Subject: Shuttle for our multi-level tote stores

Hello,

We build automatic stores for spare-parts and grocery firms. We need a rail shuttle that lives on one level of one aisle, fetches totes from the racks on both sides and brings them to the lift at the aisle's end. We expect to order 300 a year.

Our totes are 600 mm deep and 400 mm wide. Cartons of the same depth are 250 to 550 mm wide. All are at least 200 mm high and weigh 35 kg as a rule, 50 kg at most. They stand two deep: the first row starts 540 mm from the aisle's centre, the second 1,165 mm. Neighbours stand 80 mm apart. A tote from the second row should be on board within 6 s.

The rails are ours, folded from sheet. Their inner webs are 960 mm apart, within 3 mm. They are 120 mm deep, with a 58 mm running flange level with the shelves; its outer 14 mm is slotted. Nothing may stand past the flanges while travelling. Deliver each shuttle on a 2,480 mm piece of this track.

We need 3.5 m/s and 2 m/s². The shuttle may be 1,600 mm long, rise 310 mm above the rails and weigh 120 kg. It works 16 hours a day without charging stops, in dry, dusty halls. Each aisle has a 48 V DC feed at one end, 1,500 W per shuttle.

The aisles are fenced, and the gate cuts the feed. We want a stop button at both ends and no travel while anything reaches into the rack. Once padlocked off, the shuttle must be safe to open within 10 minutes.

This is a mid-priced product. Our works cuts, folds, welds, machines, coats and assembles; foundries, forges, moulders, extruders and electronics firms supply us.

Regards,
Purchasing, storage systems

# The design

**The second row decides how to grip**

A tote in the second row lies between 1,165 and 1,765 mm from the aisle's centre. Forks that lift it would hold 490 N at 1,465. About the outer wheels, at 502, that is 490 × 0.963 = 472 N m. A 105 kg shuttle resists with 105 × 9.81 × 0.502 = 517 N m, and the forks' own weight isn't counted yet. So nothing is lifted. Two arms run out beside the tote, swing fingers down behind it and drag it onto two ledges.

The ledges lie 10 mm above the rails and end in 17° ramps. With friction of 0.3 and half of the 50 kg on a ramp, the pull is 245 × tan(17° + 16.7°) + 245 × 0.3 = 237 N.

**Four fingers on each arm**

With fingers at the arm's ends only, the trailing one would have to push a tote to 1,165, which asks for a stroke of about 1,660 mm. A second pair at ±190 cuts that to 1,360: its blade then reaches 1,174, while the leading end finger reaches 1,854, well behind the tote.

One rod that swings all four fingers would be simpler. But the inner pair must stay up while a 600 mm tote lies between the end ones, so each finger has its own 24 V gearmotor. A blade weighs 0.13 kg and needs about 0.08 N m of the 0.5 available. It is 8 mm steel, which fits the 25 mm between the rows. A separate bushed block takes the pull, and the gearbox does not.

**Telescopes driven by one shaft**

Each arm has a fixed plate, a middle plate and an inner angle, and each moving stage travels ±680. At full reach two track rollers, 260 mm apart, still hold the middle stage. With about 40 N of inner stage and 45 N of middle stage, the outer roller carries (40 × 884 + 45 × 204) / 260 + 85 = 256 N; it is rated at 800 N.

A motor on each arm would need synchronising, and any lag would twist the tote. Instead, one 400 W motor turns a splined shaft that passes through both arms. On each arm a sleeve drives a double-sided toothed belt, which meshes with a rack under the middle stage. Two flat belts double the stroke. Their cords also carry power and data to the fingers, so no cable chain goes into the rack.

At 250 rpm and 120 mm a turn the middle stages run at 0.5 m/s and the inner ones at 1 m/s. The pair of inner stages has 720 / 2 = 360 N rated, against the 237 N needed.

**One arm sets the width**

Moving both arms would keep every carton centred, but it needs a second set of bushings and a second clamp. The travel axis can line up the shuttle anyway, so the near arm is fixed. The far arm slides on two hardened 20 mm shafts, pulled by a belt from a braked 200 W motor that is rated at 300 N there and limited to 400. Braking at 2 m/s² asks for 90 N with 20 kg of arm and 25 kg of load.

The gap runs from 200 to 655 mm. Arm and half load, about 445 N, bend the two shafts by 1.3 mm at mid-span if their ends are taken as free.

**An open bay**

Totes cross the bay sideways, so nothing can join the two end housings above the ledges. Two aluminium channels, 50 × 40 × 4, run underneath. With 890 N of load and arms at mid-span, their stress is 890 × 940 / 4 / 6,000 = 35 MPa, even if the guide shafts take none of it. Their 6063-T6 yields at about 170 and endures some 70 under repeated load; at the holes in the floor the peak is about 55.

The telescope motor lies lengthwise and takes 246 mm behind its bulkhead. That sets the covers' length of 306 mm.

**Running on folded rails**

Close-fitting side rollers would jam where the gauge narrows by 3 mm. Ours measure 956 mm over all, 4 less than the nominal gauge. The price is skew: at the widest gauge, and with 0.5 mm of scatter in the rollers, 7.5 mm of play over the 1,180 between them becomes 11.8 mm at the furthest finger. Stopping adds 3 mm of error, so 15 mm beside a tote would leave only 0.2. The arms therefore go out 21 mm clear of each side. An arm is 37 mm thick, so 22 mm remain to the neighbour.

A 750 W motor drives one axle through 3:1 gears and a 22:32 belt stage. That gives 3.96 m/s, 175 N rated and 520 N peak. Accelerating 155 kg at 2 m/s² takes 310 N. Half of the weight, 760 N, is on that axle, so the wheels need a grip of 0.41. A second driven axle would halve this, but costs another motor and drive. Instead the idle axle carries an encoder that measures travel without drive slip, and a reader follows a code tape on the rail.

**Power without a battery**

Sixteen hours at only 300 W is 4.8 kWh, or some 30 kg of battery. A conductor bar along one rail feeds the shuttle instead, through sprung shoes that follow 8 mm of side drift each way. A 20 F capacitor is meant to cover peaks, and lets the drives brake under control when the feed drops.

**Pieces for 300 a year**

Casting tools for the housings would be shared by few parts, and every later change would touch them. Bulkheads, side plates, fixed stages and middle stages are laser-cut aluminium plate; seats, mating edges and accurate holes are then machined. The dowel holes between bulkhead and side plates are reamed together, which keeps the axle bearings in line. Trays and covers are folded or rolled sheet. The inner stage is extruded. The wheel treads and arm buffers are moulded polyurethane. Motors, drives, bearings, belts and sensors are bought.

**Assembly and service**

The near chassis comes first, with shafts and motors. The near arm, spline and far arm are threaded on, and the far chassis closes the frame. Trays and beams follow, and only then is the width belt tensioned, because its pull runs through the trays into the beams. Cables run in trunking along the beams, and two chains serve the moving arm. The covers go on last.

The travel belt is endless: changing it means taking off a wheel and a side plate. The arm belts are changed in the workshop, with the arm off its shafts.

**Check against the brief**

- Payload of 50 kg: pull and frame stress are met, as worked above; the ledges and the fingers' joints on their shafts are to be tested.
- Two rows on both sides: met, but storing in the second row has only 9 mm to spare, and 5 with the shuttle drifted to the other rail.
- Totes and cartons at least 200 mm high: met, the lowered fingers lie 145 mm above the shelves.
- Cartons of 250 to 550 mm: met. With 21 mm clear at each side, the arms take up to 613. Opposite lowered fingers meet in gaps under 226, which is a 184 mm carton.
- Neighbours 80 mm apart: to be tested. At the worst skew, with 3 mm of stopping error, 21 − 14.8 = 6.2 mm remain beside a tote that stands true, and 80 − 37 − 21 − 14.8 = 7.2 on the neighbour's side; side play in the telescopes' guides can take 1.8 more. A tote that stands further askew than the rest allows can be touched, so the buyer must tell us how far askew they stand. A tote that slides against one arm's 2.5 mm fence would keep only 12.5 mm of a 52 mm ledge on the other arm. The ledges are therefore 64 mm wide, which leaves 64 − 2 × 21 + 2.5 = 24.5 mm; whether the totes' bases allow that must be checked.
- On board in 6 s: about 4.6 s by calculation (3.1 s of arm travel, 0.6 s for fingers, 0.9 s for ramps); to be tested.
- Handover to the lift: not shown. The arms can push a tote off to either side; where the lift takes it must be asked of the buyer.
- 3.5 m/s: met, 3.96. 2 m/s²: the force is there; grip on dusty rails is to be tested. If it stays under 0.41, the second axle must be driven too.
- Length: met, 1,404 mm over the screw heads. Height: met, 275 mm with the fingers up. Width: met, 1,040 mm between flange edges 1,076 apart; the treads end 4 mm short of the flanges' slots, and about 2 on the side where the rollers touch the rail's web. The lowest screw head is 107 mm under the rail top, inside the 120.
- Mass of 120 kg: to be weighed. The budget is 131 kg with the track, of which about 41 is track; the shuttle itself is estimated nearer 105. Together that makes 146, 15 over the budget, which must be redrawn from the pieces' masses.
- 1,500 W: 310 N at 3.96 m/s is 1,230 W at the wheels, and travel and telescope never run together. But the motor draws 960 W for its 750, so the peak is some 1,570 W before the gears' losses: missed, unless the capacitor covers the rest. Its share, or a power limit, has to be worked out; then to be tested with losses.
- 16 hours a day in dust: to be tested. The linear bushings and track rollers are sealed, but the needle bearings of the return pulleys are open and need a seal. The travel motor's average load is estimated at 165 N of its rated 175, which is thin: the duty cycle has to be worked out from the buyer's traffic, and a larger motor chosen if it asks for more.
- Stop buttons at both ends: met. No travel while anything reaches into the rack: missed. An arm that is out prevents it only while the doubling belts hold, since the switch on each arm sees its middle stage. A tote that overhangs is seen only by the decks' outer light beams, through the ordinary controls; that stop is to be tested. They miss one whose inner edge lies past them, over 363 mm from the aisle's centre. At each side of the bay a safety light barrier from housing to housing, just beyond the closed arms, must therefore stop travel through the safety relay when an inner stage or a tote breaks it. It has to fit between the fingers' end screws, 505 mm from the aisle's centre, and the flanges' edges at 538, where the arms' bright ends could lead its light round an obstacle. Its type, brackets and wiring have to be worked out.
- Safe within 10 minutes: met once the gate has cut the feed, since the collector, fuses and diode lie ahead of the main switch. 10 Ω × 20 F × ln(54 / 5) = 476 s to 5 V. That leaves 26% for both parts' tolerances, which their orders must state.
- Track of 2,480 mm: met. Gauge within 3 mm: met, with 0.5 to 7.5 mm of play at the side rollers.
- Cost: not costed; pieces and bought parts are still to be priced.

Holding a runaway at the aisle's end is missed too: the end buffers are meant for 0.4 m/s only. Toward the aisle's ends we rely on the safety relay to hold the speed down. A skid on dust can defeat it, and on an upper level the shuttle could go over the end. Buffers and end stops must therefore take 155 × 3.96² / 2 = 1,215 J; their stroke and fixing have to be worked out, and may cost some aisle length.

**A runaway at the aisle's end, and an arm left in the rack**

The stronger buffers and stops and the light barriers are not yet in the model that follows. Both hold up its release.

design.py (build123d, millimetres) builds the pieces and their assembly, and ends with product, the parts list, where each made piece names the folder of its shop programs. Part 1 of 5:

FILE: design.py
"""Multi-level tote shuttle: two end housings on four wheels, a fixed and a moving telescopic arm, eight swing fingers."""
import math
from contextlib import contextmanager
from typing import NamedTuple

from build123d import *

# x runs across the aisle and y along it. Heights (H) count from the rail top, depths (T) from an arm's face outward.

# ---- Track: a short piece of the rack's aisle
RAIL_TOP = 150
RAIL_X, RAIL_L, RAIL_H, RAIL_S = 480, 2480, 120, 2.5
RAIL_W, RAIL_LIP, RAIL_FOOT = 58, 25, 40  # lip and foot
RAIL_BOLT_X = RAIL_X + 24
SHELF_PITCH, SHELF_BEAM, HOOK_PAIR, HOOK_W, HOOK_L = 428, 138, 36, 8, 14  # slots that the shelf beams hook into
SLEEPER_L, SLEEPER_W, SLEEPER_S, SLEEPER_Y = 1070, 60, 4, 1210
SLEEPER_H = RAIL_TOP - RAIL_H
END_STOP_L, END_STOP_H, END_STOP_S, END_STOP_FOOT, END_STOP_Y, END_STOP_BOLTS = 670, 52, 5, 58, 1182, (-300, 0, 300)
BAR_H, BAR_W, BAR_POLE, BAR_BOLTS = -88, 18, 8, (-1100, 0, 1100)  # conductor bar
BAR_SLOT_L = 12  # the bar is fixed at its middle; its outer screws slide in slots as it expands
FEED_Y, FEED_L, FEED_BOLT = 1200, 50, 15  # its feed box
TAPE_H, TAPE_W, TAPE_S = -77, 15, 0.3  # position tape on the other rail
FLAG_X, FLAG_H, FLAG_L, FLAG_W, FLAG_S, FLAG_TOP, FLAG_BOLT, FLAG_BOLT_H = 219, -100, 150, 50, 3, -72, 13, -83  # trips a limit switch ahead of each end stop

# ---- End housings
BAY_Y, WALL_S = 386, 8
BACK_Y = BAY_Y + WALL_S
COVER_W, NOSE_Y, COVER_S = 900, 700, 1.2
COVER_TOP, COVER_BOTTOM, CORNER_R, CROWN_R, CREST_Y = 205, -40, 50, 530, 408
COVER_Y = BACK_Y + 0.3
TOP_INSET = 0.6  # open corner for the weld at the nose
KEY_XS, KEY_W, KEY_L, KEY_H, KEY_SCREW_H = (-395, 0, 395), 34, 10, 22, 191
BUTTON_X, STOP_Y, START_Y, PANEL_D = -291, 496, 553, 22.3  # 22 mm panel holes to IEC 60947-5-1
ANTENNA_X, ANTENNA_Y, ANTENNA_D = 345, 445, 6.5
LAMP_X, LAMP_H, LAMP_W, LAMP_END = 328, 73, 12, 15
NOSE_SCREW_X, NOSE_SCREW_H, NOSE_GAP = 292, 72, 50
LAMP_PLUG_X, LAMP_PLUG_H, LAMP_PLUG_D, LAMP_PLUG_OUT, LAMP_PLUG_IN = 340, 64, 10, 14, 11  # M8 panel connector
SIDE_S = 10
SIDE_OUT = COVER_W / 2 - 1.5
SIDE_IN = SIDE_OUT - SIDE_S
SIDE_MID = SIDE_OUT - SIDE_S / 2
WALL_TOP = COVER_TOP - 2
SIDE_BOLT_HS, SIDE_FRONT_HS = (-25, 25, 75, 125), (-5, 70)
SIDE_DOWEL_HS, DOWEL_D, DOWEL_L, DOWEL_THREAD = (-10, 140), 5, 16, 6  # pull dowels DIN 7979, drawn from the bay, under and over a fixed stage
COVER_SCREWS = ((425, 165), (420, 0), (636, 20))  # y and height
TRUSS_PITCH, TRUSS_BASE, TRUSS_H, TRUSS_TOP, TRUSS_R = 87, 62, 50, 176, 3
TRUSS_ROWS = (114, 52)  # tops of the lower rows
TRAY_S, TRAY_R, TRAY_H, TRAY_RIM, TRAY_WALL_H = 2, 2, -64, 22, 82
FLOOR_H = TRAY_H + TRAY_S
FRONT_Y = NOSE_Y - COVER_S - NOSE_GAP - TRAY_S
BEAM_X, BEAM_W, BEAM_D, BEAM_S, BEAM_L = 312, 50, 40, 4, 1240
BEAM_FLOOR = TRAY_H - BEAM_D + BEAM_S
TONGUE_W, BEAM_BOLT_X = BEAM_W - 2 * BEAM_S - 0.5, 12
DUCT_W, DUCT_H0, DUCT_H1, DUCT_Y = 30, -79, -53, 475
TRUNK_W, TRUNK_H, TRUNK_S, TRUNK_L = 13, 36, 1, 560  # self-adhesive trunking for the fixed cables, along a beam's outer wall
TRUNK_X = BEAM_X + BEAM_W / 2 - BEAM_S - TRUNK_W / 2
BLOCK_L, BUMPER_D, BUMPER_L, BUMPER_H = 30, 30, 20, -83
BLOCK_Y = BEAM_L / 2 - BLOCK_L / 2
TRAVEL = END_STOP_Y - BEAM_L / 2 - BUMPER_L

# ---- Travel
WHEEL_D, WHEEL_W, WHEEL_X, AXLE_Y = 110, 36, 502, 470
AXLE_H = WHEEL_D / 2
TREAD_SQUASH = 0.3  # the crown flattens by so much under the shuttle's weight
SEAT_GRIP, SEAT_LEAD_IN = 0.02, 0.5  # seats of outer rings and dowels are so much under size; the chamfer of a bored seat
RIM_D, RIM_BORE, HUB_D, WEB_S = 98, 86, 42, 10
AXLE_D, AXLE_L, JOURNAL_D = 30, 984, 25  # the bar is the abutment that a 6205 asks for
BEARING_X, BEARING_D, BEARING_W = 451, 52, 15  # 6205
HUB_X = BEARING_X + BEARING_W
RIM_Z = WHEEL_X - WHEEL_W / 2 - HUB_X
HOUSING_D, FLANGE_D, FLANGE_S, FLANGE_PCD, HOUSING_BORE = 64, 90, 8, 78, 44
AXLE_KEY_W, AXLE_KEY_H, AXLE_KEY_L, AXLE_KEY_DEPTH, WHEEL_KEY_X = 8, 7, 20, 4, 479  # DIN 6885 A 8 x 7 x 20
WASHER_D, WASHER_S = 34, 4
ROLLER_D, ROLLER_W, ROLLER_Y = 35, 20, 590
ROLLER_PLAY = 2  # to each rail's web: room for the scatter of the gauge and the bow of the folded rails
ROLLER_X = RAIL_X - ROLLER_PLAY - ROLLER_D / 2
BRACKET_L, BRACKET_W, BRACKET_H, BRACKET_BOLT = 50, 22, 24, 16
TRAVEL_TEETH, AXLE_TEETH, TRAVEL_PITCH, TRAVEL_BELT_L, TRAVEL_BELT_W = 22, 32, 8, 472, 20  # HTD 472-8M-20
TRAVEL_PLATE_X, TRAVEL_BELT_X, TRAVEL_Y = 367, 397, 590
TRAVEL_PLATE_HS, TRAVEL_FRONT_HS, TRAVEL_PLATE_H0, TRAVEL_PLATE_H1 = (5, 55, 100), (-15, 60), -45, 110
PLATE_S, ADJUST = 8, 4  # motor plates, and the travel of setting slots
PUSHER_Y, PUSHER_S, PUSHER_W, PUSHER_BOLT, PUSHER_SCREW_L, KEY_WAY_D = 526, 12, 30, 9, 25, 12  # jack of the travel belt, and holes for the motor's key
_pitch_r = [n * TRAVEL_PITCH / math.tau for n in (TRAVEL_TEETH, AXLE_TEETH)]
_straight = TRAVEL_BELT_L - math.pi * sum(_pitch_r)
TRAVEL_CENTRES = (_straight + math.sqrt(_straight**2 - 8 * (_pitch_r[1] - _pitch_r[0]) ** 2)) / 4
TRAVEL_H = AXLE_H - math.sqrt(TRAVEL_CENTRES**2 - (TRAVEL_Y - AXLE_Y) ** 2)
# A folded guard lies over each axle, on spacers from the nodes of the truss. It carries the rings in which the housing's cables run.
GUARD_X0, GUARD_X1, GUARD_GAP, GUARD_W, GUARD_H0, GUARD_H1, GUARD_S = -410, 362, 50, 47, 36, 80, 1.5
GUARD_Y = BACK_Y + GUARD_GAP + GUARD_W / 2
GUARD_BOLT_XS, GUARD_BOLT_H = [k * TRUSS_PITCH / 2 for k in (-5, 1, 5)], 58
RING_XS, RING_W, RING_S, RING_L, RING_FOOT = range(-240, 201, 110), 40, 3, 8, 12
CLINCH_D = 5.4  # hole for a self-clinching nut M4

# ---- Width
NEAR_FACE, FAR_FACE = -320, 210
SHAFT_X, SHAFT_H, SHAFT_D, SHAFT_SEAT = 390, -20, 20, 4
SHAFT_L = 2 * (BAY_Y + SHAFT_SEAT)
BUSH_D, BUSH_L, BUSH_FLANGE, BUSH_PCD = 32, 80, 42, 43  # LMK20LUU
PITCH, BELT_W, BELT_S, IDLER_TEETH, IDLER_REACH = 5, 15, 3, 26, 17  # HTD 5M-15
PITCH_LINE, TOOTH_H = 0.57, 2.06  # HTD 5M: the cords over a pulley's tips, and a belt's teeth
IDLER_R = IDLER_TEETH * PITCH / math.tau - PITCH_LINE
WIDTH_Y, WIDTH_H, WIDTH_PLATE_HS, WIDTH_PLATE_L = 434, -30, (-50, -10), 98
WIDTH_PLATE_W, WIDTH_TIE_YS = 2 * (WIDTH_H - FLOOR_H), (464, 482)  # both plates are screwed to their trays, whose floors take the belt's pull to the beams
BELT_BACK, SQUEEZE = 1.6, 0.3  # a single-sided belt behind its teeth, and what a clamp takes off a belt
CLAMP_H = WIDTH_H + IDLER_R
CLAMP_W, CLAMP_S, CLAMP_T, CLAMP_L, CLAMP_BOLT_X, CLAMP_SCREW_X, CLAMP_SCREW_Y, JAW_S = 50, 12, -54, 60, 18, 14, 15, 6
JACK_L = 20  # the screw that tensions the width belt
RETURN_RUN_W, RETURN_RUN_PLAY = 25, 6  # notch in the fixed stages, and its room over the teeth of that belt's lower run
SHAFT_PILOT = 0.1  # play of the bores by which the guide shafts locate the near arm
BUFFER_X, BUFFER_H, BUFFER_D, BUFFER_L, BUFFER_T, POST_D = 210, -10, 32, 40, -100, 16
PAD_X, PAD_S, STUD_L = 250, 5, 20
HOME_X, HOME_D, HOME_L, HOME_PROUD = -100, 12, 40, 3  # home switch, M12 x 1

# ---- Arms
INNER_L, INNER_H0, INNER_H1, INNER_S, FLANGE_W, TOP_S = 984, 55, 195, 4, 32, 3
GUIDE_H, GUIDE_PITCH, GUIDE_SCREWS = 114, 86.5, 12
GUIDE_XS = [(k - (GUIDE_SCREWS - 1) / 2) * GUIDE_PITCH for k in range(GUIDE_SCREWS)]
# Each guide is a steel channel on the middle stage. Four track rollers carry the weight in it; an acetal rail between them takes the side load.
GUIDE_L, GUIDE_W, GUIDE_S, NECK_W, NECK_S = 924, 18, 9.7, 13, 3.3
TRACK_XS = [GUIDE_XS[k] for k in (0, 3, -4, -1)]
TRACK_D, TRACK_W, TRACK_FOOT, TRACK_POCKET, TRACK_PLAY = 19, 6, 8, 22, 0.1
LEAD_W, LEAD_S, LEAD_TOP = 6, 2, 136  # groove in which a flat lead crosses the guide
GAP, MIDDLE_S, FIXED_S = 13, 8, 8
MIDDLE_T = INNER_S + GAP
MID_PLANE = MIDDLE_T + MIDDLE_S / 2
FIXED_T = MIDDLE_T + MIDDLE_S + GAP
BACK_T = FIXED_T + FIXED_S
STROKE = 680
CHANNEL_L, CHANNEL_W, CHANNEL_S, CHANNEL_PLAY, CHANNEL_MOUTH = 970, 24, 11.8, 0.1, 14
CHANNEL_FLARE, CHANNEL_FLARE_L = 0.8, 8  # lead-in at its ends
CHANNEL_XS = [108 * k + 12 for k in range(-4, 5)]
MIDDLE_L, MIDDLE_H0, MIDDLE_H1 = 970, 27, 125
RACK_L, RACK_W, RACK_S, GROOVE_W, GROOVE_DEPTH, GROOVE_R, GROOVE_EDGE = 950, 22, 12, 3.3, 2.2, 1, 0.4  # HTD 5M; its end keeps the lower pulley pin in
RACK_XS = [140 * k for k in range(-3, 4)]
RACK_H = MIDDLE_H0 - RACK_S
# The rack runs in a guide beyond each end pulley, and always in one of the two: that keeps the middle stage from rolling.
RACK_GUIDE_X, RACK_GUIDE_L, RACK_GUIDE_W, RACK_GUIDE_H0, RACK_GUIDE_H1, RACK_GUIDE_FLOOR = 411, 30, 35, 5, 25, 13
RACK_GUIDE_BOLT, RACK_GUIDE_BOLT_H = 9, (RACK_GUIDE_H0 + RACK_GUIDE_FLOOR) / 2
RACK_PLAY, RACK_LEAD_IN, RACK_FLARE, RACK_FLARE_L = 0.2, 4, 1.5, 8  # at each side; the bevels of the rack's ends; the mouths of a guide
# HTD D5M-25. Eleven teeth mesh on the drive pulley and bear 37 N a centimetre each: 1010 N, so one arm alone stands the drive's peak.
ARM_BELT_W, ARM_BELT_S, ARM_IDLER_W, END_PULLEY_X = 25, 2 * PITCH_LINE, 29, 338
END_PULLEY_H = RACK_H - ARM_BELT_S - IDLER_R
SPLINE_X, SPLINE_H, SPLINE_D, SPLINE_CORE, SPLINE_W = 127, -22, 20, 16, 4  # ISO 14, 6 x 16 x 20
DRIVE_TEETH, DRIVE_HUB_D, DRIVE_SEAT_D, DRIVE_T, DRIVE_L = 24, 28, 25, -6, 55
DRIVE_R = DRIVE_TEETH * PITCH / math.tau - PITCH_LINE
CLIP_D, CLIP_S = 23.9, 1.2  # DIN 471, 25 x 1.2
DRIVE_BEARING_D, SPLINE_BEARING_D, SPLINE_JOURNAL_D, THIN_BEARING_W = 37, 28, 15, 7  # 6805 and 6902
DRIVE_SHOULDER_D, SPLINE_SHOULDER_D, RETAINER_OFF = 34.6, 25.5, 4.5  # two washers keep each of these against its shoulder
TENSION_TEETH, TENSION_X, TENSION_HS = 22, 38, (-26, -34)
TENSION_R = TENSION_TEETH * PITCH / math.tau - PITCH_LINE
# The drive pulley and both tension rollers lie between the fixed stage and a cheek. Two screws draw each roller's pin down its slots in these plates.
CHEEK_W, CHEEK_H1, CHEEK_S, CHEEK_T, CHEEK_SLIP = 144, 3, 8, 2 * MID_PLANE - FIXED_T, 0.02  # its bearing floats in an H7 bore
CHEEK_POST_X, CHEEK_POST_H, SPIGOT_D, SPIGOT_L = 62, -8, 14, 3  # two posts locate it, in bored seats of both plates
ROLLER_PIN, ROLLER_PIN_L, ROLLER_HUB_D, ROLLER_SLOT_W, ROLLER_SLOT_H, DRAW_SCREW_L = 10, 54, 14, 10.3, -28, 30
BELL_D, BELL_L, BELL_SPIGOT, BELL_FLOOR, BELL_HOLE = 66, 48, 34, 3, 24
FIXED_L, FIXED_FOOT_L, FIXED_H0, FIXED_STEP, FIXED_H1 = 976, 868, -48, 12, 131
FIXED_WINDOWS, WINDOW_W, WINDOW_H, WINDOW_AT = (-216, -82, 82, 216), 120, 66, 58
SUPPORT_L, SUPPORT_W, SUPPORT_S, SUPPORT_XS = 570, 30, 8, (-255, -130, 0, 130, 255)
SUPPORT_PLAY, SUPPORT_RAMP = 0.2, 2  # under the tips of the belt's inner teeth
SUPPORT_H = RACK_H - ARM_BELT_S - TOOTH_H - SUPPORT_PLAY - SUPPORT_S / 2
LANES = ((1, 88), (-1, 65))  # end of the anchors and height of each doubling belt
FLAT_W, FLAT_S, FLAT_SQUEEZE = 15, 1, 0.15  # doubling belt, for pulleys from 16 mm
ANCHOR_X, ANCHOR_L, ANCHOR_W, ANCHOR_S, ANCHOR_BOLTS = 322, 98, 25, 8, (58, 78)  # from its mouth
CAP_L, CAP_S, CAP_SCREW_XS, CAP_SCREW_Y, SERRATION_XS, SERRATION = 30, 4, (5, 25), 9.6, (9, 12, 15, 18, 21), 0.5
CAP_RIB_W, CAP_RIB_S = 12, 6  # between its screws a cap is thicker, to meet an arm buffer
BED_L, BELT_PLUG_X, BELT_PLUG_L, BELT_PLUG_NOSE = 44, 36, 10, 6
LEAD_X, LEAD_HOLE_X, LEAD_HOLE_D = ANCHOR_X + BELT_PLUG_X, 304, 8
TENSIONER_L, TENSIONER_BOLT, TENSIONER_SCREW_L = 12, 8, 30
TENSIONER_X = ANCHOR_X + ANCHOR_L + 2 * ADJUST + TENSIONER_L / 2
RETURN_X, RETURN_D, RETURN_FLANGE, RETURN_W, RETURN_PIN, RETURN_PIN_L = 472, 24, 27, 18, 5, 55
ANCHOR_BED = FIXED_T - MID_PLANE - RETURN_D / 2 - FLAT_S
CAP_Z = ANCHOR_BED + FLAT_S - FLAT_SQUEEZE
NEEDLE_D, NEEDLE_W, NEEDLE_SHOULDER_D = 9, 9, 7  # HK0509
# At each end of the stroke an anchor cap of the fixed stage, and one of the inner stage, meets a polyurethane buffer on the middle stage.
ARM_BUFFER_NOSE, ARM_BUFFER_TAIL, ARM_BUFFER_W, ARM_BUFFER_R, ARM_BUFFER_GRIP = 28, 8, 18, 1, 0.3  # from its two pins; its holes are so much under size
STOP_PIN, STOP_PIN_L, STOP_PIN_OFFS = 5, 22, (-4.5, 4.5)  # a pair of pins carries a buffer on each face of the stage
ARM_BUFFER_S = (STOP_PIN_L - MIDDLE_S) / 2
STOP_PIN_X = STROKE - ANCHOR_X + ARM_BUFFER_NOSE
CENTRE_X, CENTRE_H, CENTRE_L, CENTRE_W, CENTRE_S = 312, 42, 32, 20, 8  # centre switch
CENTRE_BOLTS, CENTRE_SINK = ((-14, -6.5), (-14, 6.5)), 2
CENTRE_FLAG_D, CENTRE_FLAG_S = 14, 3  # the switch sees this steel disc across 2, and not the aluminium stage across 5
MOUNTS = ((-330, 92), (0, 92), (330, 92), (-265, -38), (265, -38))  # spacers of the near arm
MOUNT_L, MOUNT_STUD, MOUNT_THREAD = BAY_Y + NEAR_FACE - BACK_T, 7, 12
WIDTH_RANGE = (NEAR_FACE - 2 * BUFFER_T - FAR_FACE, BAY_Y - PAD_S - BACK_T - FAR_FACE)

# ---- Deck
DECK_L, DECK_H, DECK_S, DECK_R, LEDGE_W, FENCE_H = 932, 10, 2.5, 2.5, 64, 52
LEAD_IN_X, LEAD_IN_L, LEAD_IN_ANGLE, RELIEF_W = 434, 42, 17, 3  # the ramp ends 2 below the rail top
FLARE_L, FLARE_ANGLE = 24, 15  # the fence's ends lead in from behind the arm's face
SLOT_XS, SLOT_L, SLOT_W, SLOT_H = (-363, -137, 137, 363), 30, 8, 29
GUSSET_XS, GUSSET_S, GUSSET_T, GUSSET_H0, GUSSET_HS = (-425, -280, 280, 425), 8, -62, -24, (-4, -17)
DECK_SCREW_TS, BOX_SCREW_TS, BOX_H = (-40, -17), (-27, -7), -5
GRID_L, GRID_SCREW_X = 780, 250
BOX_L, BOX_T, BOX_W, BOX_NOSE = 43, -34, 22, -9  # junction boxes

# ---- Cable chains: one lies in each beam, and rolls up to a junction box of the far arm
CHAIN_W, CHAIN_S, CHAIN_WALL, CHAIN_LINK, CHAIN_PLAY = 27, 14, 2, 20, 1
CHAIN_END_L, CHAIN_TONGUE, CHAIN_BOLT_X, CHAIN_BOLT_Y = 16, 24, 7, 10  # end brackets
CHAIN_X = BEAM_X - BEAM_W / 2 + BEAM_S + CHAIN_PLAY + CHAIN_W / 2
CHAIN_LOW, CHAIN_HIGH = BEAM_FLOOR + CHAIN_S / 2, BOX_H - BOX_W / 2 - CHAIN_S / 2
CHAIN_R = (CHAIN_HIGH - CHAIN_LOW) / 2
# With 380 between the brackets, the bend stops 5 short of the moving one when the arms are closed, and of the fixed one when they are open.
CHAIN_L, CHAIN_ANCHOR_Y = 19 * CHAIN_LINK, 74
CHAIN_BEND_Y = (CHAIN_ANCHOR_Y + FAR_FACE + BOX_T + math.pi * CHAIN_R - CHAIN_L) / 2

# ---- Fingers
PIVOT_H, PIVOT_T, FINGER_L, FINGER_W, FINGER_S, FINGER_HUB = 145, 17, 130, 15, 8, 20
FINGER_BLOCK_XS = (-476, -168, 168, 476)
FACE_SCREW_HS, SLOT_BOTTOM, FINGER_SLOT_W, FINGER_SLOT_T = (178, 154), 133, 14, 27
FINGER_BLOCK_L, FINGER_BLOCK_T, FINGER_BLOCK_H0 = 32, 30, 127
FINGER_SHAFT_D, COLLAR_D, COLLAR_L, RECESS_L, BUSHING_D, BUSHING_PROUD = 10, 13, 7, 9, 13, 2
FINGER_SEAT_D, FINGER_SLIP, BUSHING_FLANGE = 9.5, 0.03, 15  # the finger slips onto its seat by hand; an end screw keeps it there, a set screw turns it
FINGER_SPOT_D, FINGER_SEAT_L = 13, 7.6  # under its washer the finger is spot-faced to the seat's length, which keeps the end play
REST_PIN, REST_PIN_L, REST_PIN_H, DOWN_PIN_T = 4, 20, 42, -9  # the finger rests on one pin upright, and on another lowered
UP_SWITCH_D, UP_SWITCH_L, UP_SWITCH_T, UP_SWITCH_H, UP_SWITCH_PROUD = 4, 26, 5.5, 27, 1  # it sees the blade within 5 degrees of upright
FINGER_MOTOR_D, FINGER_MOTOR_L, FINGER_PILOT, FINGER_PCD, FINGER_SPINDLE = 22, 70, 14, 19, 4
FINGER_PLAY, FINGER_FLAT = 0.1, 0.8
FINGER_U = FINGER_BLOCK_L + BUSHING_PROUD + FINGER_PLAY + FINGER_S / 2
FINGER_XS = [x + math.copysign(FINGER_U - FINGER_BLOCK_L / 2, x) for x in FINGER_BLOCK_XS]
WAY_H, WAY_W, WAY_S, LID_SCREW_HS, LID_S = 171, 10, 4.5, (160, 184), 1.5
BOARD_L, BOARD_W, BOARD_S, BOARD_H, STANDOFF_L = 140, 48, 1.6, 162, 6
BOARD_HOLES = [(x, y) for x in (-65, 0, 65) for y in (-19, 19)]
BOARD_SOCKETS = {"J1": (-52, -18), "J2": (-52, 18), "J3": (52, -18), "J4": (52, 18), "J5": (-10, 18), "J6": (9, 18)}
BOARD_T = FINGER_BLOCK_T + LID_S - STANDOFF_L


class Gearmotor(NamedTuple):
    frame: float
    flange: float
    gear_l: float
    motor_l: float
    pilot: float
    pcd: float
    thread: int
    shaft: float
    shaft_l: float
    key: float


TRAVEL_MOTOR = Gearmotor(80, 90, 95, 165, 80, 100, 6, 20, 44, 6)
WIDTH_MOTOR = Gearmotor(60, 60, 85, 135, 40, 52, 5, 14, 35, 5)
REACH_MOTOR = Gearmotor(60, 60, 82, 116, 40, 52, 5, 14, 24, 5)


class Unit(NamedTuple):
    """A bought electric unit on a tray: its place, its size and the number of its plugs."""
    x: float
    y: float
    wide: float
    long: float
    high: float
    plugs: int
    fins: bool = False

    def plug(self, k):
        return (k - (self.plugs - 1) / 2) * min(22, (self.long - 14) / max(self.plugs - 1, 1))

    def screws(self):
        return [side * (self.long / 2 - 10) for side in (-1, 1)]


NEAR_UNITS = {
    "Travel drive": Unit(60, 565, 44, 140, 90, 6, True),
    "Width drive": Unit(0, 565, 36, 140, 90, 6, True),
    "Telescope drive": Unit(-55, 565, 36, 140, 90, 6, True),
    "Distribution block": Unit(120, 519, 36, 58, 35, 4),
    "Contactor": Unit(182, 519, 50, 58, 62, 3),
    "Fuse holder": Unit(262, 519, 30, 58, 45, 4),
    "Blocking diode": Unit(312, 519, 40, 58, 35, 2, True),
    "Braking resistor": Unit(-205, 560, 60, 150, 25, 1, True),
    "Feed monitor": Unit(-275, 530, 23, 80, 70, 2),
    "Terminal module": Unit(-360, 565, 30, 140, 40, 11),
}
FAR_UNITS = {
    "Main switch": Unit(-360, 589, 48, 110, 100, 5),
    "Discharge resistor": Unit(-312, 535, 30, 90, 25, 1, True),
    "Capacitor module": Unit(-150, 568, 250, 135, 85, 1),
    "Converter": Unit(28, 568, 60, 135, 45, 2, True),
    "Controller": Unit(145, 568, 130, 135, 55, 12),
    "Safety relay": Unit(250, 568, 45, 135, 90, 9),
    "Branch fuses": Unit(296, 540, 30, 90, 70, 6),
    "Finger relay": Unit(326, 540, 23, 90, 70, 5),
    "Radio": Unit(360, 560, 34, 100, 75, 2),
}
COLLECTOR_X, COLLECTOR_SCREW_YS, COLLECTOR_OUTS = 400, (520, 610), ((353, 450), (353, 476))
GLAND_D = 12  # M12 x 1.5
SHOE_YS, STRIP_W, STRIP_S, STRIP_DEPTH = (20, 85), 9, 3, 4  # its shoes and the bar's copper strips
SHOE_TRAVEL = 8  # each way: the sprung shoes follow the bar as the shuttle drifts between the rails
READER_X, READER_SCREW_YS, READER_OUT, READER_OUT_D = 412, (520, 560), (412, 540), 10
LIMIT_Y, LIMIT_L, LIMIT_W, LIMIT_BOLT, LIMIT_GAP = 590, 50, 30, 17, 6  # limit switches under the trays
KNOB_D, KNOB_L, KNOB_H, KNOB_WINDOW = 46, 26, 10, 76  # knob of the main switch, in a window of the far nose
KNOB_X, KNOB_Y = FAR_UNITS["Main switch"].x, NOSE_Y - KNOB_L - 3  # the cover lifts past it
ENCODER_X, ENCODER_BOLT, ENCODER_D = 385, 12, 48
SENSOR_X, SENSOR_H, SENSOR_S, SENSOR_BOLT_X, SENSOR_BOLT = 447, 172, 14, 429, 14


# ---- Features that many pieces share
PITCHES = {2: 0.4, 3: 0.5, 4: 0.7, 5: 0.8, 6: 1, 8: 1.25, 12: 1}  # coarse, but for M12
CORES = {2: 1.6, 3: 2.5, 4: 3.3, 5: 4.2, 6: 5, 8: 6.8, 12: 11}
CLEAR = {2: 2.4, 3: 3.4, 4: 4.5, 5: 5.5, 6: 6.6, 8: 9}
POINT = 1 / math.tan(math.radians(59)) / 2  # a drill's point, in diameters
PX, NX, PY, NY, UP, DOWN = (1, 0, 0), (-1, 0, 0), (0, 1, 0), (0, -1, 0), (0, 0, 1), (0, 0, -1)
CUT = Mode.SUBTRACT


class Bore(NamedTuple):
    kind: str  # drill, tap, ream, sink or step
    at: tuple
    into: tuple
    d: float
    depth: float
    blind: bool = False
    head: float = 0  # diameter of a countersink or counterbore
    head_depth: float = 0


def clear(at, into, m, depth):
    return Bore("drill", at, into, CLEAR[m], depth)


def tapped(at, into, m, depth, blind=False):
    return Bore("tap", at, into, m, depth, blind)


def sunk(at, into, m, depth, below=0.05):
    return Bore("sink", at, into, CLEAR[m], depth, head=round(2.24 * m + 2 * below, 1))  # ISO 10642


def seat(at, into, d, depth):
    return Bore("sink", at, into, d, depth, head=d + 2 * SEAT_LEAD_IN)


def drilled_depth(hole):
    """How far the drill's full diameter goes under a blind thread or reamed seat."""
    return hole.depth + (2 * PITCHES[hole.d] if hole.kind == "tap" else 0.52 if hole.kind == "ream" else 0)


def bore_tool(hole):
    r, deep = hole.d / 2, hole.depth
    side = [(r, 0)]
    if hole.kind == "sink":
        side = [(hole.head / 2, 0), (r, r - hole.head / 2)]
    if hole.kind == "step":
        side = [(hole.head / 2, 0), (hole.head / 2, -hole.head_depth), (r, -hole.head_depth)]
    side.append((r, -deep))
    if hole.blind and hole.kind in ("tap", "ream"):
        r, deep = CORES[hole.d] / 2 if hole.kind == "tap" else r - 0.1, drilled_depth(hole)
        side += [(r, -hole.depth), (r, -deep)]
    side.append((0, -deep - 2 * r * POINT * hole.blind))
    section = Face(Wire.make_polygon([(x, 0, z) for x, z in [(0, 0), *side]]))
    return Plane(hole.at, z_dir=-Vector(hole.into)) * Solid.revolve(section, 360, Axis.Z)


def drill(holes):
    add([bore_tool(hole) for hole in holes], mode=CUT)


def block(x0, x1, y0, y1, z0, z1, mode=Mode.ADD):
    with Locations(((x0 + x1) / 2, (y0 + y1) / 2, (z0 + z1) / 2)):
        Box(abs(x1 - x0), abs(y1 - y0), abs(z1 - z0), mode=mode)


def barrel(d, z0, z1, mode=Mode.ADD, at=(0, 0)):
    with Locations((*at, (z0 + z1) / 2)):
        Cylinder(d / 2, abs(z1 - z0), mode=mode)


def spin(profile, mode=Mode.ADD):
    """Revolves an outline of (radius, z) about the z axis."""
    revolve(Face(Wire.make_polygon([(r, 0, z) for r, z in profile])), Axis.Z, mode=mode)


def hexagon(across, z0, z1, mode=Mode.ADD):
    with BuildSketch(Plane.XY.offset(z0)) as section:
        RegularPolygon(across / 2, 6, major_radius=False)
    extrude(section.sketch, z1 - z0, mode=mode)


def folded(path, thickness, radius):
    """The section of a sheet whose middle line runs through path, with that inner radius at its bends."""
    with BuildSketch() as section:
        with BuildLine():
            FilletPolyline(*path, radius=radius + thickness / 2)
        trace(line_width=thickness)
    return section.sketch


def circle_of(pcd, count=4, start=45, at=(0, 0)):
    turns = [math.radians(start + 360 * k / count) for k in range(count)]
    return [(at[0] + pcd / 2 * math.cos(a), at[1] + pcd / 2 * math.sin(a)) for a in turns]


# ======== Track
RAIL_SECTION = [(RAIL_FOOT, RAIL_S / 2 - RAIL_H), (RAIL_S / 2, RAIL_S / 2 - RAIL_H), (RAIL_S / 2, -RAIL_S / 2),
                (RAIL_W - RAIL_S / 2, -RAIL_S / 2), (RAIL_W - RAIL_S / 2, -RAIL_LIP)]
HOOK_YS = [(k + 0.5) * SHELF_PITCH + i * SHELF_BEAM / 2 + j * HOOK_PAIR / 2 for k in range(-3, 3) for i in (-1, 1) for j in (-1, 1)]
SLEEPER_YS = (-SLEEPER_Y, 0, SLEEPER_Y)
WEB_BOLTS = [BAR_BOLTS[1], *[side * FEED_Y + k * FEED_BOLT for side in (-1, 1) for k in (-1, 1)]]
WEB_SLOTS = BAR_BOLTS[::2]
RAIL_HOLES = [clear((RAIL_BOLT_X - RAIL_X, y, -RAIL_H), UP, 6, RAIL_S) for y in SLEEPER_YS]


def make_rail():
    with BuildPart() as rail:
        extrude(Plane.XZ * folded(RAIL_SECTION, RAIL_S, RAIL_S), RAIL_L / 2, both=True)
        with Locations(*[(RAIL_W, y, 0) for y in HOOK_YS]):
            Box(2 * HOOK_L, HOOK_W, 2 * HOOK_L, mode=CUT)
        with BuildSketch(Plane.YZ):
            with Locations(*[(y, BAR_H) for y in WEB_SLOTS]):
                SlotOverall(BAR_SLOT_L, CLEAR[4])
        extrude(amount=RAIL_S, mode=CUT)
        drill([clear((0, y, BAR_H), PX, 4, RAIL_S) for y in WEB_BOLTS] + RAIL_HOLES)
    return rail.part


_web = SLEEPER_W / 2 - SLEEPER_S / 2
SLEEPER_SECTION = [(-_web, -SLEEPER_H), (-_web, -SLEEPER_S / 2), (_web, -SLEEPER_S / 2), (_web, -SLEEPER_H)]


def sleeper_holes():
    """Holes for an end stop, and the slots in which the rails are set to a gauge bar, within 1 at the guide rollers' height."""
    with BuildSketch() as holes:
        with Locations(*[(x, 0) for x in END_STOP_BOLTS]):
            Circle(CLEAR[6] / 2)
        with Locations((-RAIL_BOLT_X, 0), (RAIL_BOLT_X, 0)):
            SlotCenterToCenter(ADJUST, CLEAR[6])
    return holes.sketch


def make_sleeper():
    with BuildPart() as sleeper:
        extrude(Plane.YZ * folded(SLEEPER_SECTION, SLEEPER_S, SLEEPER_S), SLEEPER_L / 2, both=True)
        extrude(sleeper_holes(), SLEEPER_S, dir=DOWN, mode=CUT)
    return sleeper.part


END_STOP_SECTION = [(END_STOP_S / 2, END_STOP_H), (END_STOP_S / 2, END_STOP_S / 2), (END_STOP_FOOT, END_STOP_S / 2)]


def make_end_stop():
    with BuildPart() as stop:
        extrude(Plane.YZ * folded(END_STOP_SECTION, END_STOP_S, END_STOP_S), END_STOP_L / 2, both=True)
        drill([clear((x, SLEEPER_Y - END_STOP_Y, 0), UP, 6, END_STOP_S) for x in END_STOP_BOLTS]
              + [clear((FLAG_X + k * FLAG_BOLT, 0, FLAG_BOLT_H + RAIL_H), PY, 6, END_STOP_S) for k in (-1, 1)])
    return stop.part


# The flag's origin is on the end stop's face, at the height of the rail top.
FLAG_SECTION = [(-FLAG_L, FLAG_H - FLAG_S / 2), (-FLAG_S / 2, FLAG_H - FLAG_S / 2), (-FLAG_S / 2, FLAG_TOP)]


def make_limit_flag():
    with BuildPart() as flag:
        extrude(Plane.YZ * folded(FLAG_SECTION, FLAG_S, FLAG_S), FLAG_W / 2, both=True)
        drill([clear((k * FLAG_BOLT, 0, FLAG_BOLT_H), NY, 6, FLAG_S) for k in (-1, 1)])
    return flag.part


# ======== Cover; its origin lies on the bulkhead's back, at the height of the rail top
COVER_L, CREST = NOSE_Y - BACK_Y, CREST_Y - BACK_Y
CORNER = (COVER_W / 2 - CORNER_R, COVER_L - CORNER_R)
SKIRT_NOTCHES = ((AXLE_Y, HOUSING_D + 4, AXLE_H), (ROLLER_Y, BRACKET_L + 4, COVER_BOTTOM + BRACKET_H + 2))  # y, width, height


def crown(x, y, inset=0.0):
    """The tangent plane of the cover's top over a point of the housing, or of a face that far inside it."""
    lean = math.asin((y - CREST_Y) / CROWN_R)
    out = Vector(0, math.sin(lean), math.cos(lean))
    return Plane(Vector(x, CREST_Y, COVER_TOP - CROWN_R) + out * (CROWN_R - inset), x_dir=PX, z_dir=out)


def cover_plan(inset=0.0, short=0.0):
    with BuildSketch() as plan:
        with Locations((0, COVER_Y - BACK_Y)):
            Rectangle(COVER_W - 2 * inset, NOSE_Y - COVER_Y - inset - short, align=(Align.CENTER, Align.MIN))
        fillet(plan.vertices().group_by(Axis.Y)[-1], CORNER_R - inset)
    return plan.sketch


def cover_room():
    """All that lies under the top sheet."""
    under, r = COVER_TOP - COVER_S, CROWN_R - COVER_S
    with BuildPart() as room:
        with BuildSketch(Plane.YZ):
            with BuildLine():
                Polyline((CREST + r, under - r), (-10, under - r), (-10, under), (CREST, under))
                CenterArc((CREST, under - r), r, 0, 90)
            make_face()
        extrude(amount=COVER_W, both=True)
    return room.part


COVER_OPENINGS = ((BUTTON_X, STOP_Y, PANEL_D), (BUTTON_X, START_Y, PANEL_D), (ANTENNA_X, ANTENNA_Y, ANTENNA_D))


def make_cover_top():
    with BuildPart() as outline:
        extrude(cover_plan(short=TOP_INSET), COVER_TOP)
        add(cover_room(), mode=Mode.INTERSECT)
    underside = [face for face in outline.faces() if face.normal_at().Z > 0.5]
    with BuildPart() as top:
        for face in underside:
            thicken(face, COVER_S)
        for x in KEY_XS:
            block(x - KEY_W / 2 - 0.5, x + KEY_W / 2 + 0.5, 0, KEY_L + 0.5, COVER_TOP - 5, COVER_TOP, CUT)
        planes = [(crown(x, y, -1), d) for x, y, d in COVER_OPENINGS]
        drill([Bore("drill", p.origin - Vector(0, BACK_Y, 0), -p.z_dir, d, 5) for p, d in planes])
    return top.part


def lamp_sector(start, angle):
    """The corner of the nose, from x = start round to that angle short of the side."""
    a, far = math.radians(angle), 2 * CORNER_R
    with BuildSketch() as sector:
        Polygon((start, CORNER[1]), CORNER, (CORNER[0] + far * math.cos(a), CORNER[1] + far * math.sin(a)),
                (CORNER[0] + far, CORNER[1] + far), (start, CORNER[1] + far), align=None)
    return sector.sketch


def cover_skirt(near):
    with BuildPart() as outline:
        extrude(Plane.XY.offset(COVER_BOTTOM) * cover_plan(), COVER_TOP - COVER_BOTTOM)
        add(cover_room(), mode=Mode.INTERSECT)
    walls = [face for face in outline.faces() if abs(face.normal_at().Z) < 0.01 and face.normal_at().Y > -0.5]
    (axle_y, axle_w, axle_h), (roller_y, roller_w, roller_h) = SKIRT_NOTCHES
    with BuildPart() as skirt:
        for face in walls:
            thicken(face, -COVER_S)
        window = Plane.XY.offset(LAMP_H) * lamp_sector(LAMP_X, LAMP_END)
        for side in (window, window.mirror(Plane.YZ)):
            extrude(side, LAMP_W / 2, both=True, mode=CUT)
        with BuildSketch(Plane.YZ):
            with Locations((axle_y - BACK_Y, axle_h)):
                Circle(axle_w / 2)
                Rectangle(axle_w, COVER_TOP, align=(Align.CENTER, Align.MAX))
            with Locations((roller_y - BACK_Y, roller_h)):
                Rectangle(roller_w, COVER_TOP, align=(Align.CENTER, Align.MAX))
            with Locations(*[(y - BACK_Y, h) for y, h in COVER_SCREWS]):
                Circle(CLEAR[5] / 2)
        extrude(amount=COVER_W, both=True, mode=CUT)
        drill([clear((side * NOSE_SCREW_X, COVER_L, NOSE_SCREW_H), NY, 5, COVER_S) for side in (-1, 1)])
        if not near:
            drill([Bore("drill", (KNOB_X, COVER_L, KNOB_H), NY, KNOB_WINDOW, COVER_S)])
    return skirt.part


def make_cover_skirt():
    return cover_skirt(True)


def make_far_cover_skirt():
    return cover_skirt(False)


COVER_KEY_HOLES = [clear((0, KEY_SCREW_H - COVER_TOP, KEY_L), DOWN, 4, KEY_L)]


def make_cover_key():
    with BuildPart() as key:
        block(-KEY_W / 2, KEY_W / 2, -KEY_H, 0, 0, KEY_L)
        drill(COVER_KEY_HOLES)
    return key.part


# ======== End chassis. A bulkhead lies with its back on z = 0 and its bay face up; the near one is turned round.
def retainers(x, bearing_d, start=0):
    """x and height of the two screws beside a bearing on the spline."""
    return circle_of(bearing_d + 2 * RETAINER_OFF, 2, start, (x, SPLINE_H))


def bulkhead_holes(near):
    top = lambda x, h: (x, h, WALL_S)
    holes = [clear(top(side * SIDE_MID, h), DOWN, 5, WALL_S) for side in (-1, 1) for h in SIDE_BOLT_HS]
    holes += [Bore("ream", top(side * SIDE_MID, h), DOWN, DOWEL_D - SEAT_GRIP, WALL_S) for side in (-1, 1) for h in SIDE_DOWEL_HS]
    holes += [clear(top(side * SHAFT_X, SHAFT_H), DOWN, 8, WALL_S) for side in (-1, 1)]
    holes += [tapped(top(x, KEY_SCREW_H), DOWN, 4, WALL_S) for x in KEY_XS]
    holes += [clear(top(IDLER_REACH + PLATE_S / 2, h), DOWN, 5, WALL_S) for h in WIDTH_PLATE_HS]
    holes += [clear(top(x, GUARD_BOLT_H), DOWN, 5, WALL_S) for x in GUARD_BOLT_XS]
    holes += [tapped(top(side * BEAM_X, GUARD_BOLT_H), DOWN, 4, WALL_S) for side in (-1, 1)]
    if near:
        holes += [clear(top(*p), DOWN, 5, WALL_S) for p in circle_of(REACH_MOTOR.pcd, at=(-SPLINE_X, SPLINE_H))]
        holes += [clear(top(TRAVEL_PLATE_X + PLATE_S / 2, h), DOWN, 5, WALL_S) for h in TRAVEL_PLATE_HS]
        holes += [clear(top(*p), DOWN, 6, WALL_S) for p in MOUNTS]
    else:
        holes += [tapped(top(side * SENSOR_BOLT_X, SENSOR_H + up * SENSOR_BOLT), DOWN, 4, WALL_S) for side in (-1, 1) for up in (-1, 1)]
        holes += [clear(top(side * SENSOR_BOLT_X, SENSOR_H), DOWN, 6, WALL_S) for side in (-1, 1)]
        holes += [clear(top(ENCODER_X, AXLE_H + up * ENCODER_BOLT), DOWN, 4, WALL_S) for up in (-1, 1)]
        holes += [tapped(top(*p), DOWN, 4, WALL_S) for p in retainers(SPLINE_X, SPLINE_BEARING_D, 90)]
        holes += [tapped(top(HOME_X, SHAFT_H), DOWN, HOME_D, WALL_S)]
        holes += [clear(top(IDLER_REACH + PLATE_S / 2, WIDTH_H), DOWN, 4, WALL_S)]  # for the key of the jack screw
    return holes + [tapped((side * BEAM_X + k * BEAM_BOLT_X, BEAM_FLOOR, WALL_S / 2), PY, 5, 14, True) for side in (-1, 1) for k in (-1, 1)]


def bulkhead_seats(near):
    x, d, depth = (-SPLINE_X, BELL_SPIGOT, WALL_S) if near else (SPLINE_X, SPLINE_BEARING_D - SEAT_GRIP, THIN_BEARING_W)
    return [seat((side * SHAFT_X, SHAFT_H, WALL_S), DOWN, SHAFT_D, SHAFT_SEAT) for side in (-1, 1)] + [seat((x, SPLINE_H, WALL_S), DOWN, d, depth)]


def truss(near):
    """Corners of the triangular windows; those that would cut into a fixing are left closed."""
    def triangle(x, top, down, size=1.0):
        foot, half = top - TRUSS_H, TRUSS_BASE * size / 2
        top = foot + TRUSS_H * size
        return [(x - half, top), (x, foot), (x + half, top)] if down else [(x - half, foot), (x + half, foot), (x, top)]

    windows = [triangle(k * TRUSS_PITCH, TRUSS_TOP, True, 0.8 if k == 0 else 1) for k in range(-4, 4)]
    windows += [triangle((k + 0.5) * TRUSS_PITCH, TRUSS_TOP, False) for k in (-5, *range(-3, 4))]
    windows += [triangle(4.4 * TRUSS_PITCH, TRUSS_TOP, True, 0.8)]
    fixings = [hole.at for hole in bulkhead_holes(near) if hole.at[1] != GUARD_BOLT_H]  # those of the guard lie between two rows
    for row, top in enumerate(TRUSS_ROWS):
        for k in range(-9, 10):
            x = k * TRUSS_PITCH / 2
            if not any(abs(p[0] - x) < TRUSS_BASE / 2 + 8 and top - TRUSS_H - 10 < p[1] < top + 10 for p in fixings):
                windows.append(triangle(x, top, (k + row) % 2 == 1))
    return windows

def bulkhead_blank(near):
    with BuildSketch() as blank:
        with Locations((0, TRAY_H)):
            Rectangle(2 * SIDE_OUT, WALL_TOP - TRAY_H, align=(Align.CENTER, Align.MIN))
        fillet(blank.vertices(), 2)
        with Locations((-BEAM_X, TRAY_H), (BEAM_X, TRAY_H)):
            Rectangle(TONGUE_W, TRAY_H - BEAM_FLOOR, align=(Align.CENTER, Align.MAX))
        with Locations(*[(side * BEAM_X, (DUCT_H0 + DUCT_H1) / 2) for side in (-1, 1)]):
            RectangleRounded(DUCT_W, DUCT_H1 - DUCT_H0, 3, mode=CUT)
        with Locations((0, WIDTH_H)):
            RectangleRounded(BELT_W + 8, 2 * (IDLER_R + BELT_S) + 6, 3, mode=CUT)
        with Locations((-SPLINE_X if near else SPLINE_X, SPLINE_H)):
            Circle(SPLINE_SHOULDER_D / 2, mode=CUT)
        outlines = [Face(Wire.make_polygon(corners)) for corners in truss(near)]
        add([face.fillet_2d(TRUSS_R, face.vertices()) for face in outlines], mode=CUT)
    return blank.sketch


def bulkhead(near):
    with BuildPart() as wall:
        extrude(bulkhead_blank(near), WALL_S)
        drill(bulkhead_seats(near))
        drill(bulkhead_holes(near))
    return wall.part


def make_near_bulkhead():
    return bulkhead(True)


def make_far_bulkhead():
    return bulkhead(False)


# The side plate's origin is on the axle; x points to the nose.
def on_side(y, h, z=SIDE_S):
    return (y - AXLE_Y, h - AXLE_H, z)


SIDE_HOLES = (
    [tapped((*p, SIDE_S), DOWN, 6, SIDE_S) for p in circle_of(FLANGE_PCD)]
    + [tapped(on_side(y, h), DOWN, 4, SIDE_S) for y, h in COVER_SCREWS]
    + [tapped(on_side(ROLLER_Y + k * BRACKET_BOLT, COVER_BOTTOM + BRACKET_H / 2), DOWN, 5, SIDE_S) for k in (-1, 1)]
    + [tapped(on_side(BACK_Y, h, SIDE_S / 2), PX, 5, 14, True) for h in SIDE_BOLT_HS]
    + [Bore("ream", on_side(BACK_Y, h, SIDE_S / 2), PX, DOWEL_D, DOWEL_L - WALL_S + 2, True) for h in SIDE_DOWEL_HS]
    + [tapped(on_side(FRONT_Y, h, SIDE_S / 2), NX, 4, 12, True) for h in SIDE_FRONT_HS])


SIDE_SEAT = seat((0, 0, SIDE_S), DOWN, HOUSING_D, SIDE_S)
SEAT_STOCK, EDGE_STOCK = 3, 0.5  # what the laser leaves in a seat's diameter, and on the edge that is milled to meet the bulkhead


def side_plate_blank(stock=0.0):
    corners = [(BACK_Y - stock, COVER_BOTTOM), (FRONT_Y, COVER_BOTTOM), (FRONT_Y, 144), (500, 190), (BACK_Y - stock, 198)]
    others = circle_of(TRAVEL_MOTOR.pcd, start=135, at=(TRAVEL_Y, TRAVEL_H))[1:]  # the window bares the first of the motor's screws
    with BuildSketch() as blank:
        Polygon(*[on_side(y, h)[:2] for y, h in corners], align=None)
        Circle((HOUSING_D - SEAT_STOCK) / 2, mode=CUT)
        with Locations(on_side(566, 66)[:2]):
            RectangleRounded(84, 136, 12, mode=CUT)
        with Locations(on_side(475, 140)[:2]):
            RectangleRounded(70, 56, 12, mode=CUT)
        with Locations(*[on_side(y, h)[:2] for y, h in others]):
            Circle(KEY_WAY_D / 2, mode=CUT)
    return blank.sketch


def make_side_plate():
    with BuildPart() as plate:
        extrude(side_plate_blank(), SIDE_S)
        drill([SIDE_SEAT, *SIDE_HOLES])
    return plate.part


# The tray's origin is the middle of its floor's rear edge, on the underside.
TRAY_L = FRONT_Y + TRAY_S - BACK_Y
TRAY_SECTION = [(TRAY_S / 2 - SIDE_IN + 1, TRAY_RIM), (TRAY_S / 2 - SIDE_IN + 1, TRAY_S / 2), (SIDE_IN - 1 - TRAY_S / 2, TRAY_S / 2), (SIDE_IN - 1 - TRAY_S / 2, TRAY_RIM)]
TRAY_WALL_SECTION = [(TRAY_L - 10, TRAY_S / 2), (TRAY_L - TRAY_S / 2, TRAY_S / 2), (TRAY_L - TRAY_S / 2, TRAY_WALL_H - TRAY_H)]
TRAY_FOLD_X, TRAY_EAR_X, TRAY_EAR_H = SIDE_IN - 8, SIDE_OUT - 0.5, COVER_BOTTOM + 10 - TRAY_H
TRAY_SLOT_XS, TRAY_SLOT_W, TRAY_SLOT_H, TRAY_SLOT_AT = range(-240, 241, 40), 12, 90, 72  # vents
HATCH_W, HATCH_H, HATCH_AT = 66, 76, 49  # the telescope motor is drawn out through it


def tray_floor_holes(near):
    """x, y and diameter of each hole in a tray's floor."""
    units = (NEAR_UNITS if near else FAR_UNITS).values()
    holes = [(u.x, u.y + y, CLEAR[4]) for u in units for y in u.screws()]
    holes += [(side * BEAM_X + k * BEAM_BOLT_X, BLOCK_Y, CLEAR[5]) for side in (-1, 1) for k in (-1, 1)]
    holes += [(FLAG_X, LIMIT_Y + k * LIMIT_BOLT, CLEAR[4]) for k in (-1, 1)] + [(FLAG_X, LIMIT_Y, READER_OUT_D)]
    holes += [(IDLER_REACH + PLATE_S / 2, y, CLEAR[5]) for y in WIDTH_TIE_YS]
    if near:
        holes += [(COLLECTOR_X, y, CLEAR[4]) for y in COLLECTOR_SCREW_YS] + [(*out, GLAND_D + 0.4) for out in COLLECTOR_OUTS]
    else:
        holes += [(READER_X, y, CLEAR[4]) for y in READER_SCREW_YS] + [(*READER_OUT, READER_OUT_D)]
    return [(x, y - BACK_Y, d) for x, y, d in holes]


def tray_wall_holes(near):
    """x, height and diameter of each hole in a tray's front wall."""
    holes = [(side * SIDE_MID, h, CLEAR[4]) for side in (-1, 1) for h in SIDE_FRONT_HS]
    holes += [(side * NOSE_SCREW_X, NOSE_SCREW_H, CLEAR[4]) for side in (-1, 1)]
    holes += [(side * SHAFT_X, SHAFT_H, 14) for side in (-1, 1)]  # for the key of the guide shafts' screws
    holes += [(side * LAMP_PLUG_X, LAMP_PLUG_H, LAMP_PLUG_D + 0.4) for side in (-1, 1)]
    holes += [(TRAVEL_PLATE_X + PLATE_S / 2, h, CLEAR[4]) for h in TRAVEL_FRONT_HS] if near else [(KNOB_X, KNOB_H, KNOB_D + 1)]
    return [(x, h - TRAY_H, d) for x, h, d in holes]


def tray_wall_openings(near):
    with BuildSketch() as openings:
        with Locations(*[(x, TRAY_SLOT_AT) for x in TRAY_SLOT_XS if not near or abs(x + SPLINE_X) > HATCH_W / 2 + TRAY_SLOT_W]):
            SlotOverall(TRAY_SLOT_H, TRAY_SLOT_W, rotation=90)
        if near:
            with Locations((-SPLINE_X, HATCH_AT)):
                RectangleRounded(HATCH_W, HATCH_H, 4)
    return openings.sketch


def tray(near):
    with BuildPart() as pan:
        extrude(Plane.XZ * folded(TRAY_SECTION, TRAY_S, TRAY_R), TRAY_WALL_SECTION[0][0], dir=PY)
        extrude(Plane.YZ * folded(TRAY_WALL_SECTION, TRAY_S, TRAY_R), TRAY_FOLD_X, both=True)
        block(-TRAY_EAR_X, TRAY_EAR_X, TRAY_L - TRAY_S, TRAY_L, TRAY_EAR_H, TRAY_WALL_H - TRAY_H)
        for x in (-BEAM_X, BEAM_X):
            block(x - TONGUE_W / 2, x + TONGUE_W / 2, 0, DUCT_Y - BACK_Y, 0, TRAY_S, CUT)
        extrude(Plane.XZ.offset(-TRAY_L) * tray_wall_openings(near), TRAY_S, dir=NY, mode=CUT)
        drill([Bore("drill", (x, y, 0), UP, d, TRAY_S) for x, y, d in tray_floor_holes(near)]
              + [Bore("drill", (x, TRAY_L, z), NY, d, TRAY_S) for x, z, d in tray_wall_holes(near)])
    return pan.part


def make_near_tray():
    return tray(True)


def make_far_tray():
    return tray(False)


BEAM_BOLTS = [(k * BEAM_BOLT_X, side * y) for side in (-1, 1) for y in (BAY_Y + WALL_S / 2, BLOCK_Y) for k in (-1, 1)]
CHAIN_BOLTS = [(k * CHAIN_BOLT_X, CHAIN_BOLT_Y) for k in (-1, 1)]
# The two beams are one piece, turned round; each uses one pair of the chain bracket's threads.
BEAM_HOLES = ([clear((x, y, 0), UP, 5, BEAM_S) for x, y in BEAM_BOLTS]
              + [tapped((CHAIN_X - BEAM_X + x, side * (CHAIN_ANCHOR_Y + y), 0), UP, 3, BEAM_S) for side in (-1, 1) for x, y in CHAIN_BOLTS])


def make_base_beam():
    with BuildPart() as beam:
        block(-BEAM_W / 2, BEAM_W / 2, -BEAM_L / 2, BEAM_L / 2, 0, BEAM_D)
        block(BEAM_S - BEAM_W / 2, BEAM_W / 2 - BEAM_S, -BEAM_L / 2, BEAM_L / 2, BEAM_S, BEAM_D, CUT)
        drill(BEAM_HOLES)
    return beam.part


BLOCK_H = TRAY_H - BEAM_FLOOR
BEAM_BLOCK_HOLES = ([tapped((k * BEAM_BOLT_X, 0, z), way, 5, 14 if z == 0 else 10, True) for k in (-1, 1) for z, way in ((0, UP), (BLOCK_H, DOWN))]
                    + [tapped((0, BLOCK_L / 2, BUMPER_H - BEAM_FLOOR), NY, 8, STUD_L + 2, True)])


def make_beam_block():
    with BuildPart() as piece:
        block(-20, 20, -BLOCK_L / 2, BLOCK_L / 2, 0, BLOCK_H)
        drill(BEAM_BLOCK_HOLES)
    return piece.part


def end_threads(length, m, depth):
    return [tapped((0, 0, side * length / 2), (0, 0, -side), m, depth, True) for side in (-1, 1)]


def mirrored(half):
    """A turned outline, from that of its upper half."""
    return half + [(r, -z) for r, z in reversed(half)]


SHAFT_HALF = [(0, SHAFT_L / 2), (SHAFT_D / 2 - 1, SHAFT_L / 2), (SHAFT_D / 2 - 0.01, SHAFT_L / 2 - 1)]
SHAFT_HOLES = end_threads(SHAFT_L, 8, 19)


def make_guide_shaft():
    with BuildPart() as shaft:
        spin(mirrored(SHAFT_HALF))
        drill(SHAFT_HOLES)
    return shaft.part


# ======== Travel
_seat, _slip = JOURNAL_D / 2 + 0.005, JOURNAL_D / 2 - 0.01  # k6 under the bearing, g6 under the wheel
AXLE_HALF = [(0, AXLE_L / 2), (_slip - 1, AXLE_L / 2), (_slip, AXLE_L / 2 - 1), (_slip, HUB_X + 1), (_seat, HUB_X), (_seat, BEARING_X), (AXLE_D / 2, BEARING_X)]
AXLE_HOLES = end_threads(AXLE_L, 8, 17)
AXLE_KEYWAYS = ((-WHEEL_KEY_X, JOURNAL_D), (TRAVEL_BELT_X, AXLE_D), (WHEEL_KEY_X, JOURNAL_D))


def make_axle():
    with BuildPart() as axle:
        spin(mirrored(AXLE_HALF))
        for z, d in AXLE_KEYWAYS:
            with BuildSketch(Plane((d / 2 - AXLE_KEY_DEPTH, 0, z), x_dir=UP, z_dir=PX)):
                SlotOverall(AXLE_KEY_L, AXLE_KEY_W)
            extrude(amount=AXLE_KEY_H, mode=CUT)
        drill(AXLE_HOLES)
    return axle.part


HOUSING_L = HUB_X - SIDE_IN
HOUSING_OUTSIDE = [(HOUSING_D / 2 - 1.02, HOUSING_L), (HOUSING_D / 2 - 0.02, HOUSING_L - 1), (HOUSING_D / 2 - 0.02, 0), (FLANGE_D / 2, 0), (FLANGE_D / 2, -FLANGE_S)]
_ring = (BEARING_D - SEAT_GRIP) / 2
HOUSING_INSIDE = [(_ring + SEAT_LEAD_IN, HOUSING_L), (_ring, HOUSING_L - SEAT_LEAD_IN), (_ring, HOUSING_L - BEARING_W), (HOUSING_BORE / 2, HOUSING_L - BEARING_W), (HOUSING_BORE / 2, -FLANGE_S)]
HOUSING_HOLES = [clear((*p, -FLANGE_S), UP, 6, FLANGE_S) for p in circle_of(FLANGE_PCD)]


def make_bearing_housing():
    with BuildPart() as housing:
        spin(HOUSING_OUTSIDE + HOUSING_INSIDE[::-1])
        drill(HOUSING_HOLES)
    return housing.part


HUB_L, WEB_Z = RIM_Z + WHEEL_W, RIM_Z + WEB_S
HUB_OUTSIDE = [(16, 0), (16, 2), (HUB_D / 2, 2), (HUB_D / 2, RIM_Z), (RIM_D / 2, RIM_Z), (RIM_D / 2, HUB_L)]
HUB_INSIDE = [(RIM_BORE / 2 + 1, HUB_L), (RIM_BORE / 2, HUB_L - 1), (RIM_BORE / 2, WEB_Z), (JOURNAL_D / 2, WEB_Z), (JOURNAL_D / 2, 0.5), (JOURNAL_D / 2 + 0.5, 0)]
HUB_KEYWAY = JOURNAL_D / 2 + 3.3


def make_wheel_hub():
    with BuildPart() as hub:
        spin(HUB_OUTSIDE + HUB_INSIDE)
        block(0, HUB_KEYWAY, -AXLE_KEY_W / 2, AXLE_KEY_W / 2, 0, WEB_Z, CUT)
    return hub.part


def make_tread():
    r, half, crowning = WHEEL_D / 2 + TREAD_SQUASH, WHEEL_W / 2, 0.6
    with BuildPart() as tread:
        with BuildSketch(Plane.XZ) as section:
            with BuildLine():
                Polyline((r - crowning, -half), (RIM_D / 2, -half), (RIM_D / 2, half), (r - crowning, half))
                ThreePointArc((r - crowning, half), (r, 0), (r - crowning, -half))
            make_face()
            fillet(section.vertices().group_by(Axis.X)[-1], 2)
        revolve(axis=Axis.Z)
    return tread.part


def make_end_washer():
    with BuildPart() as washer:
        barrel(WASHER_D, 0, WASHER_S)
        barrel(CLEAR[8], 0, WASHER_S, CUT)
    return washer.part


# The guard's origin lies under its middle line, at the height of the rail top.
_leg = (GUARD_W - GUARD_S) / 2
GUARD_SECTION = [(-_leg, GUARD_H0), (-_leg, GUARD_H1 - GUARD_S / 2), (_leg, GUARD_H1 - GUARD_S / 2), (_leg, GUARD_H0)]
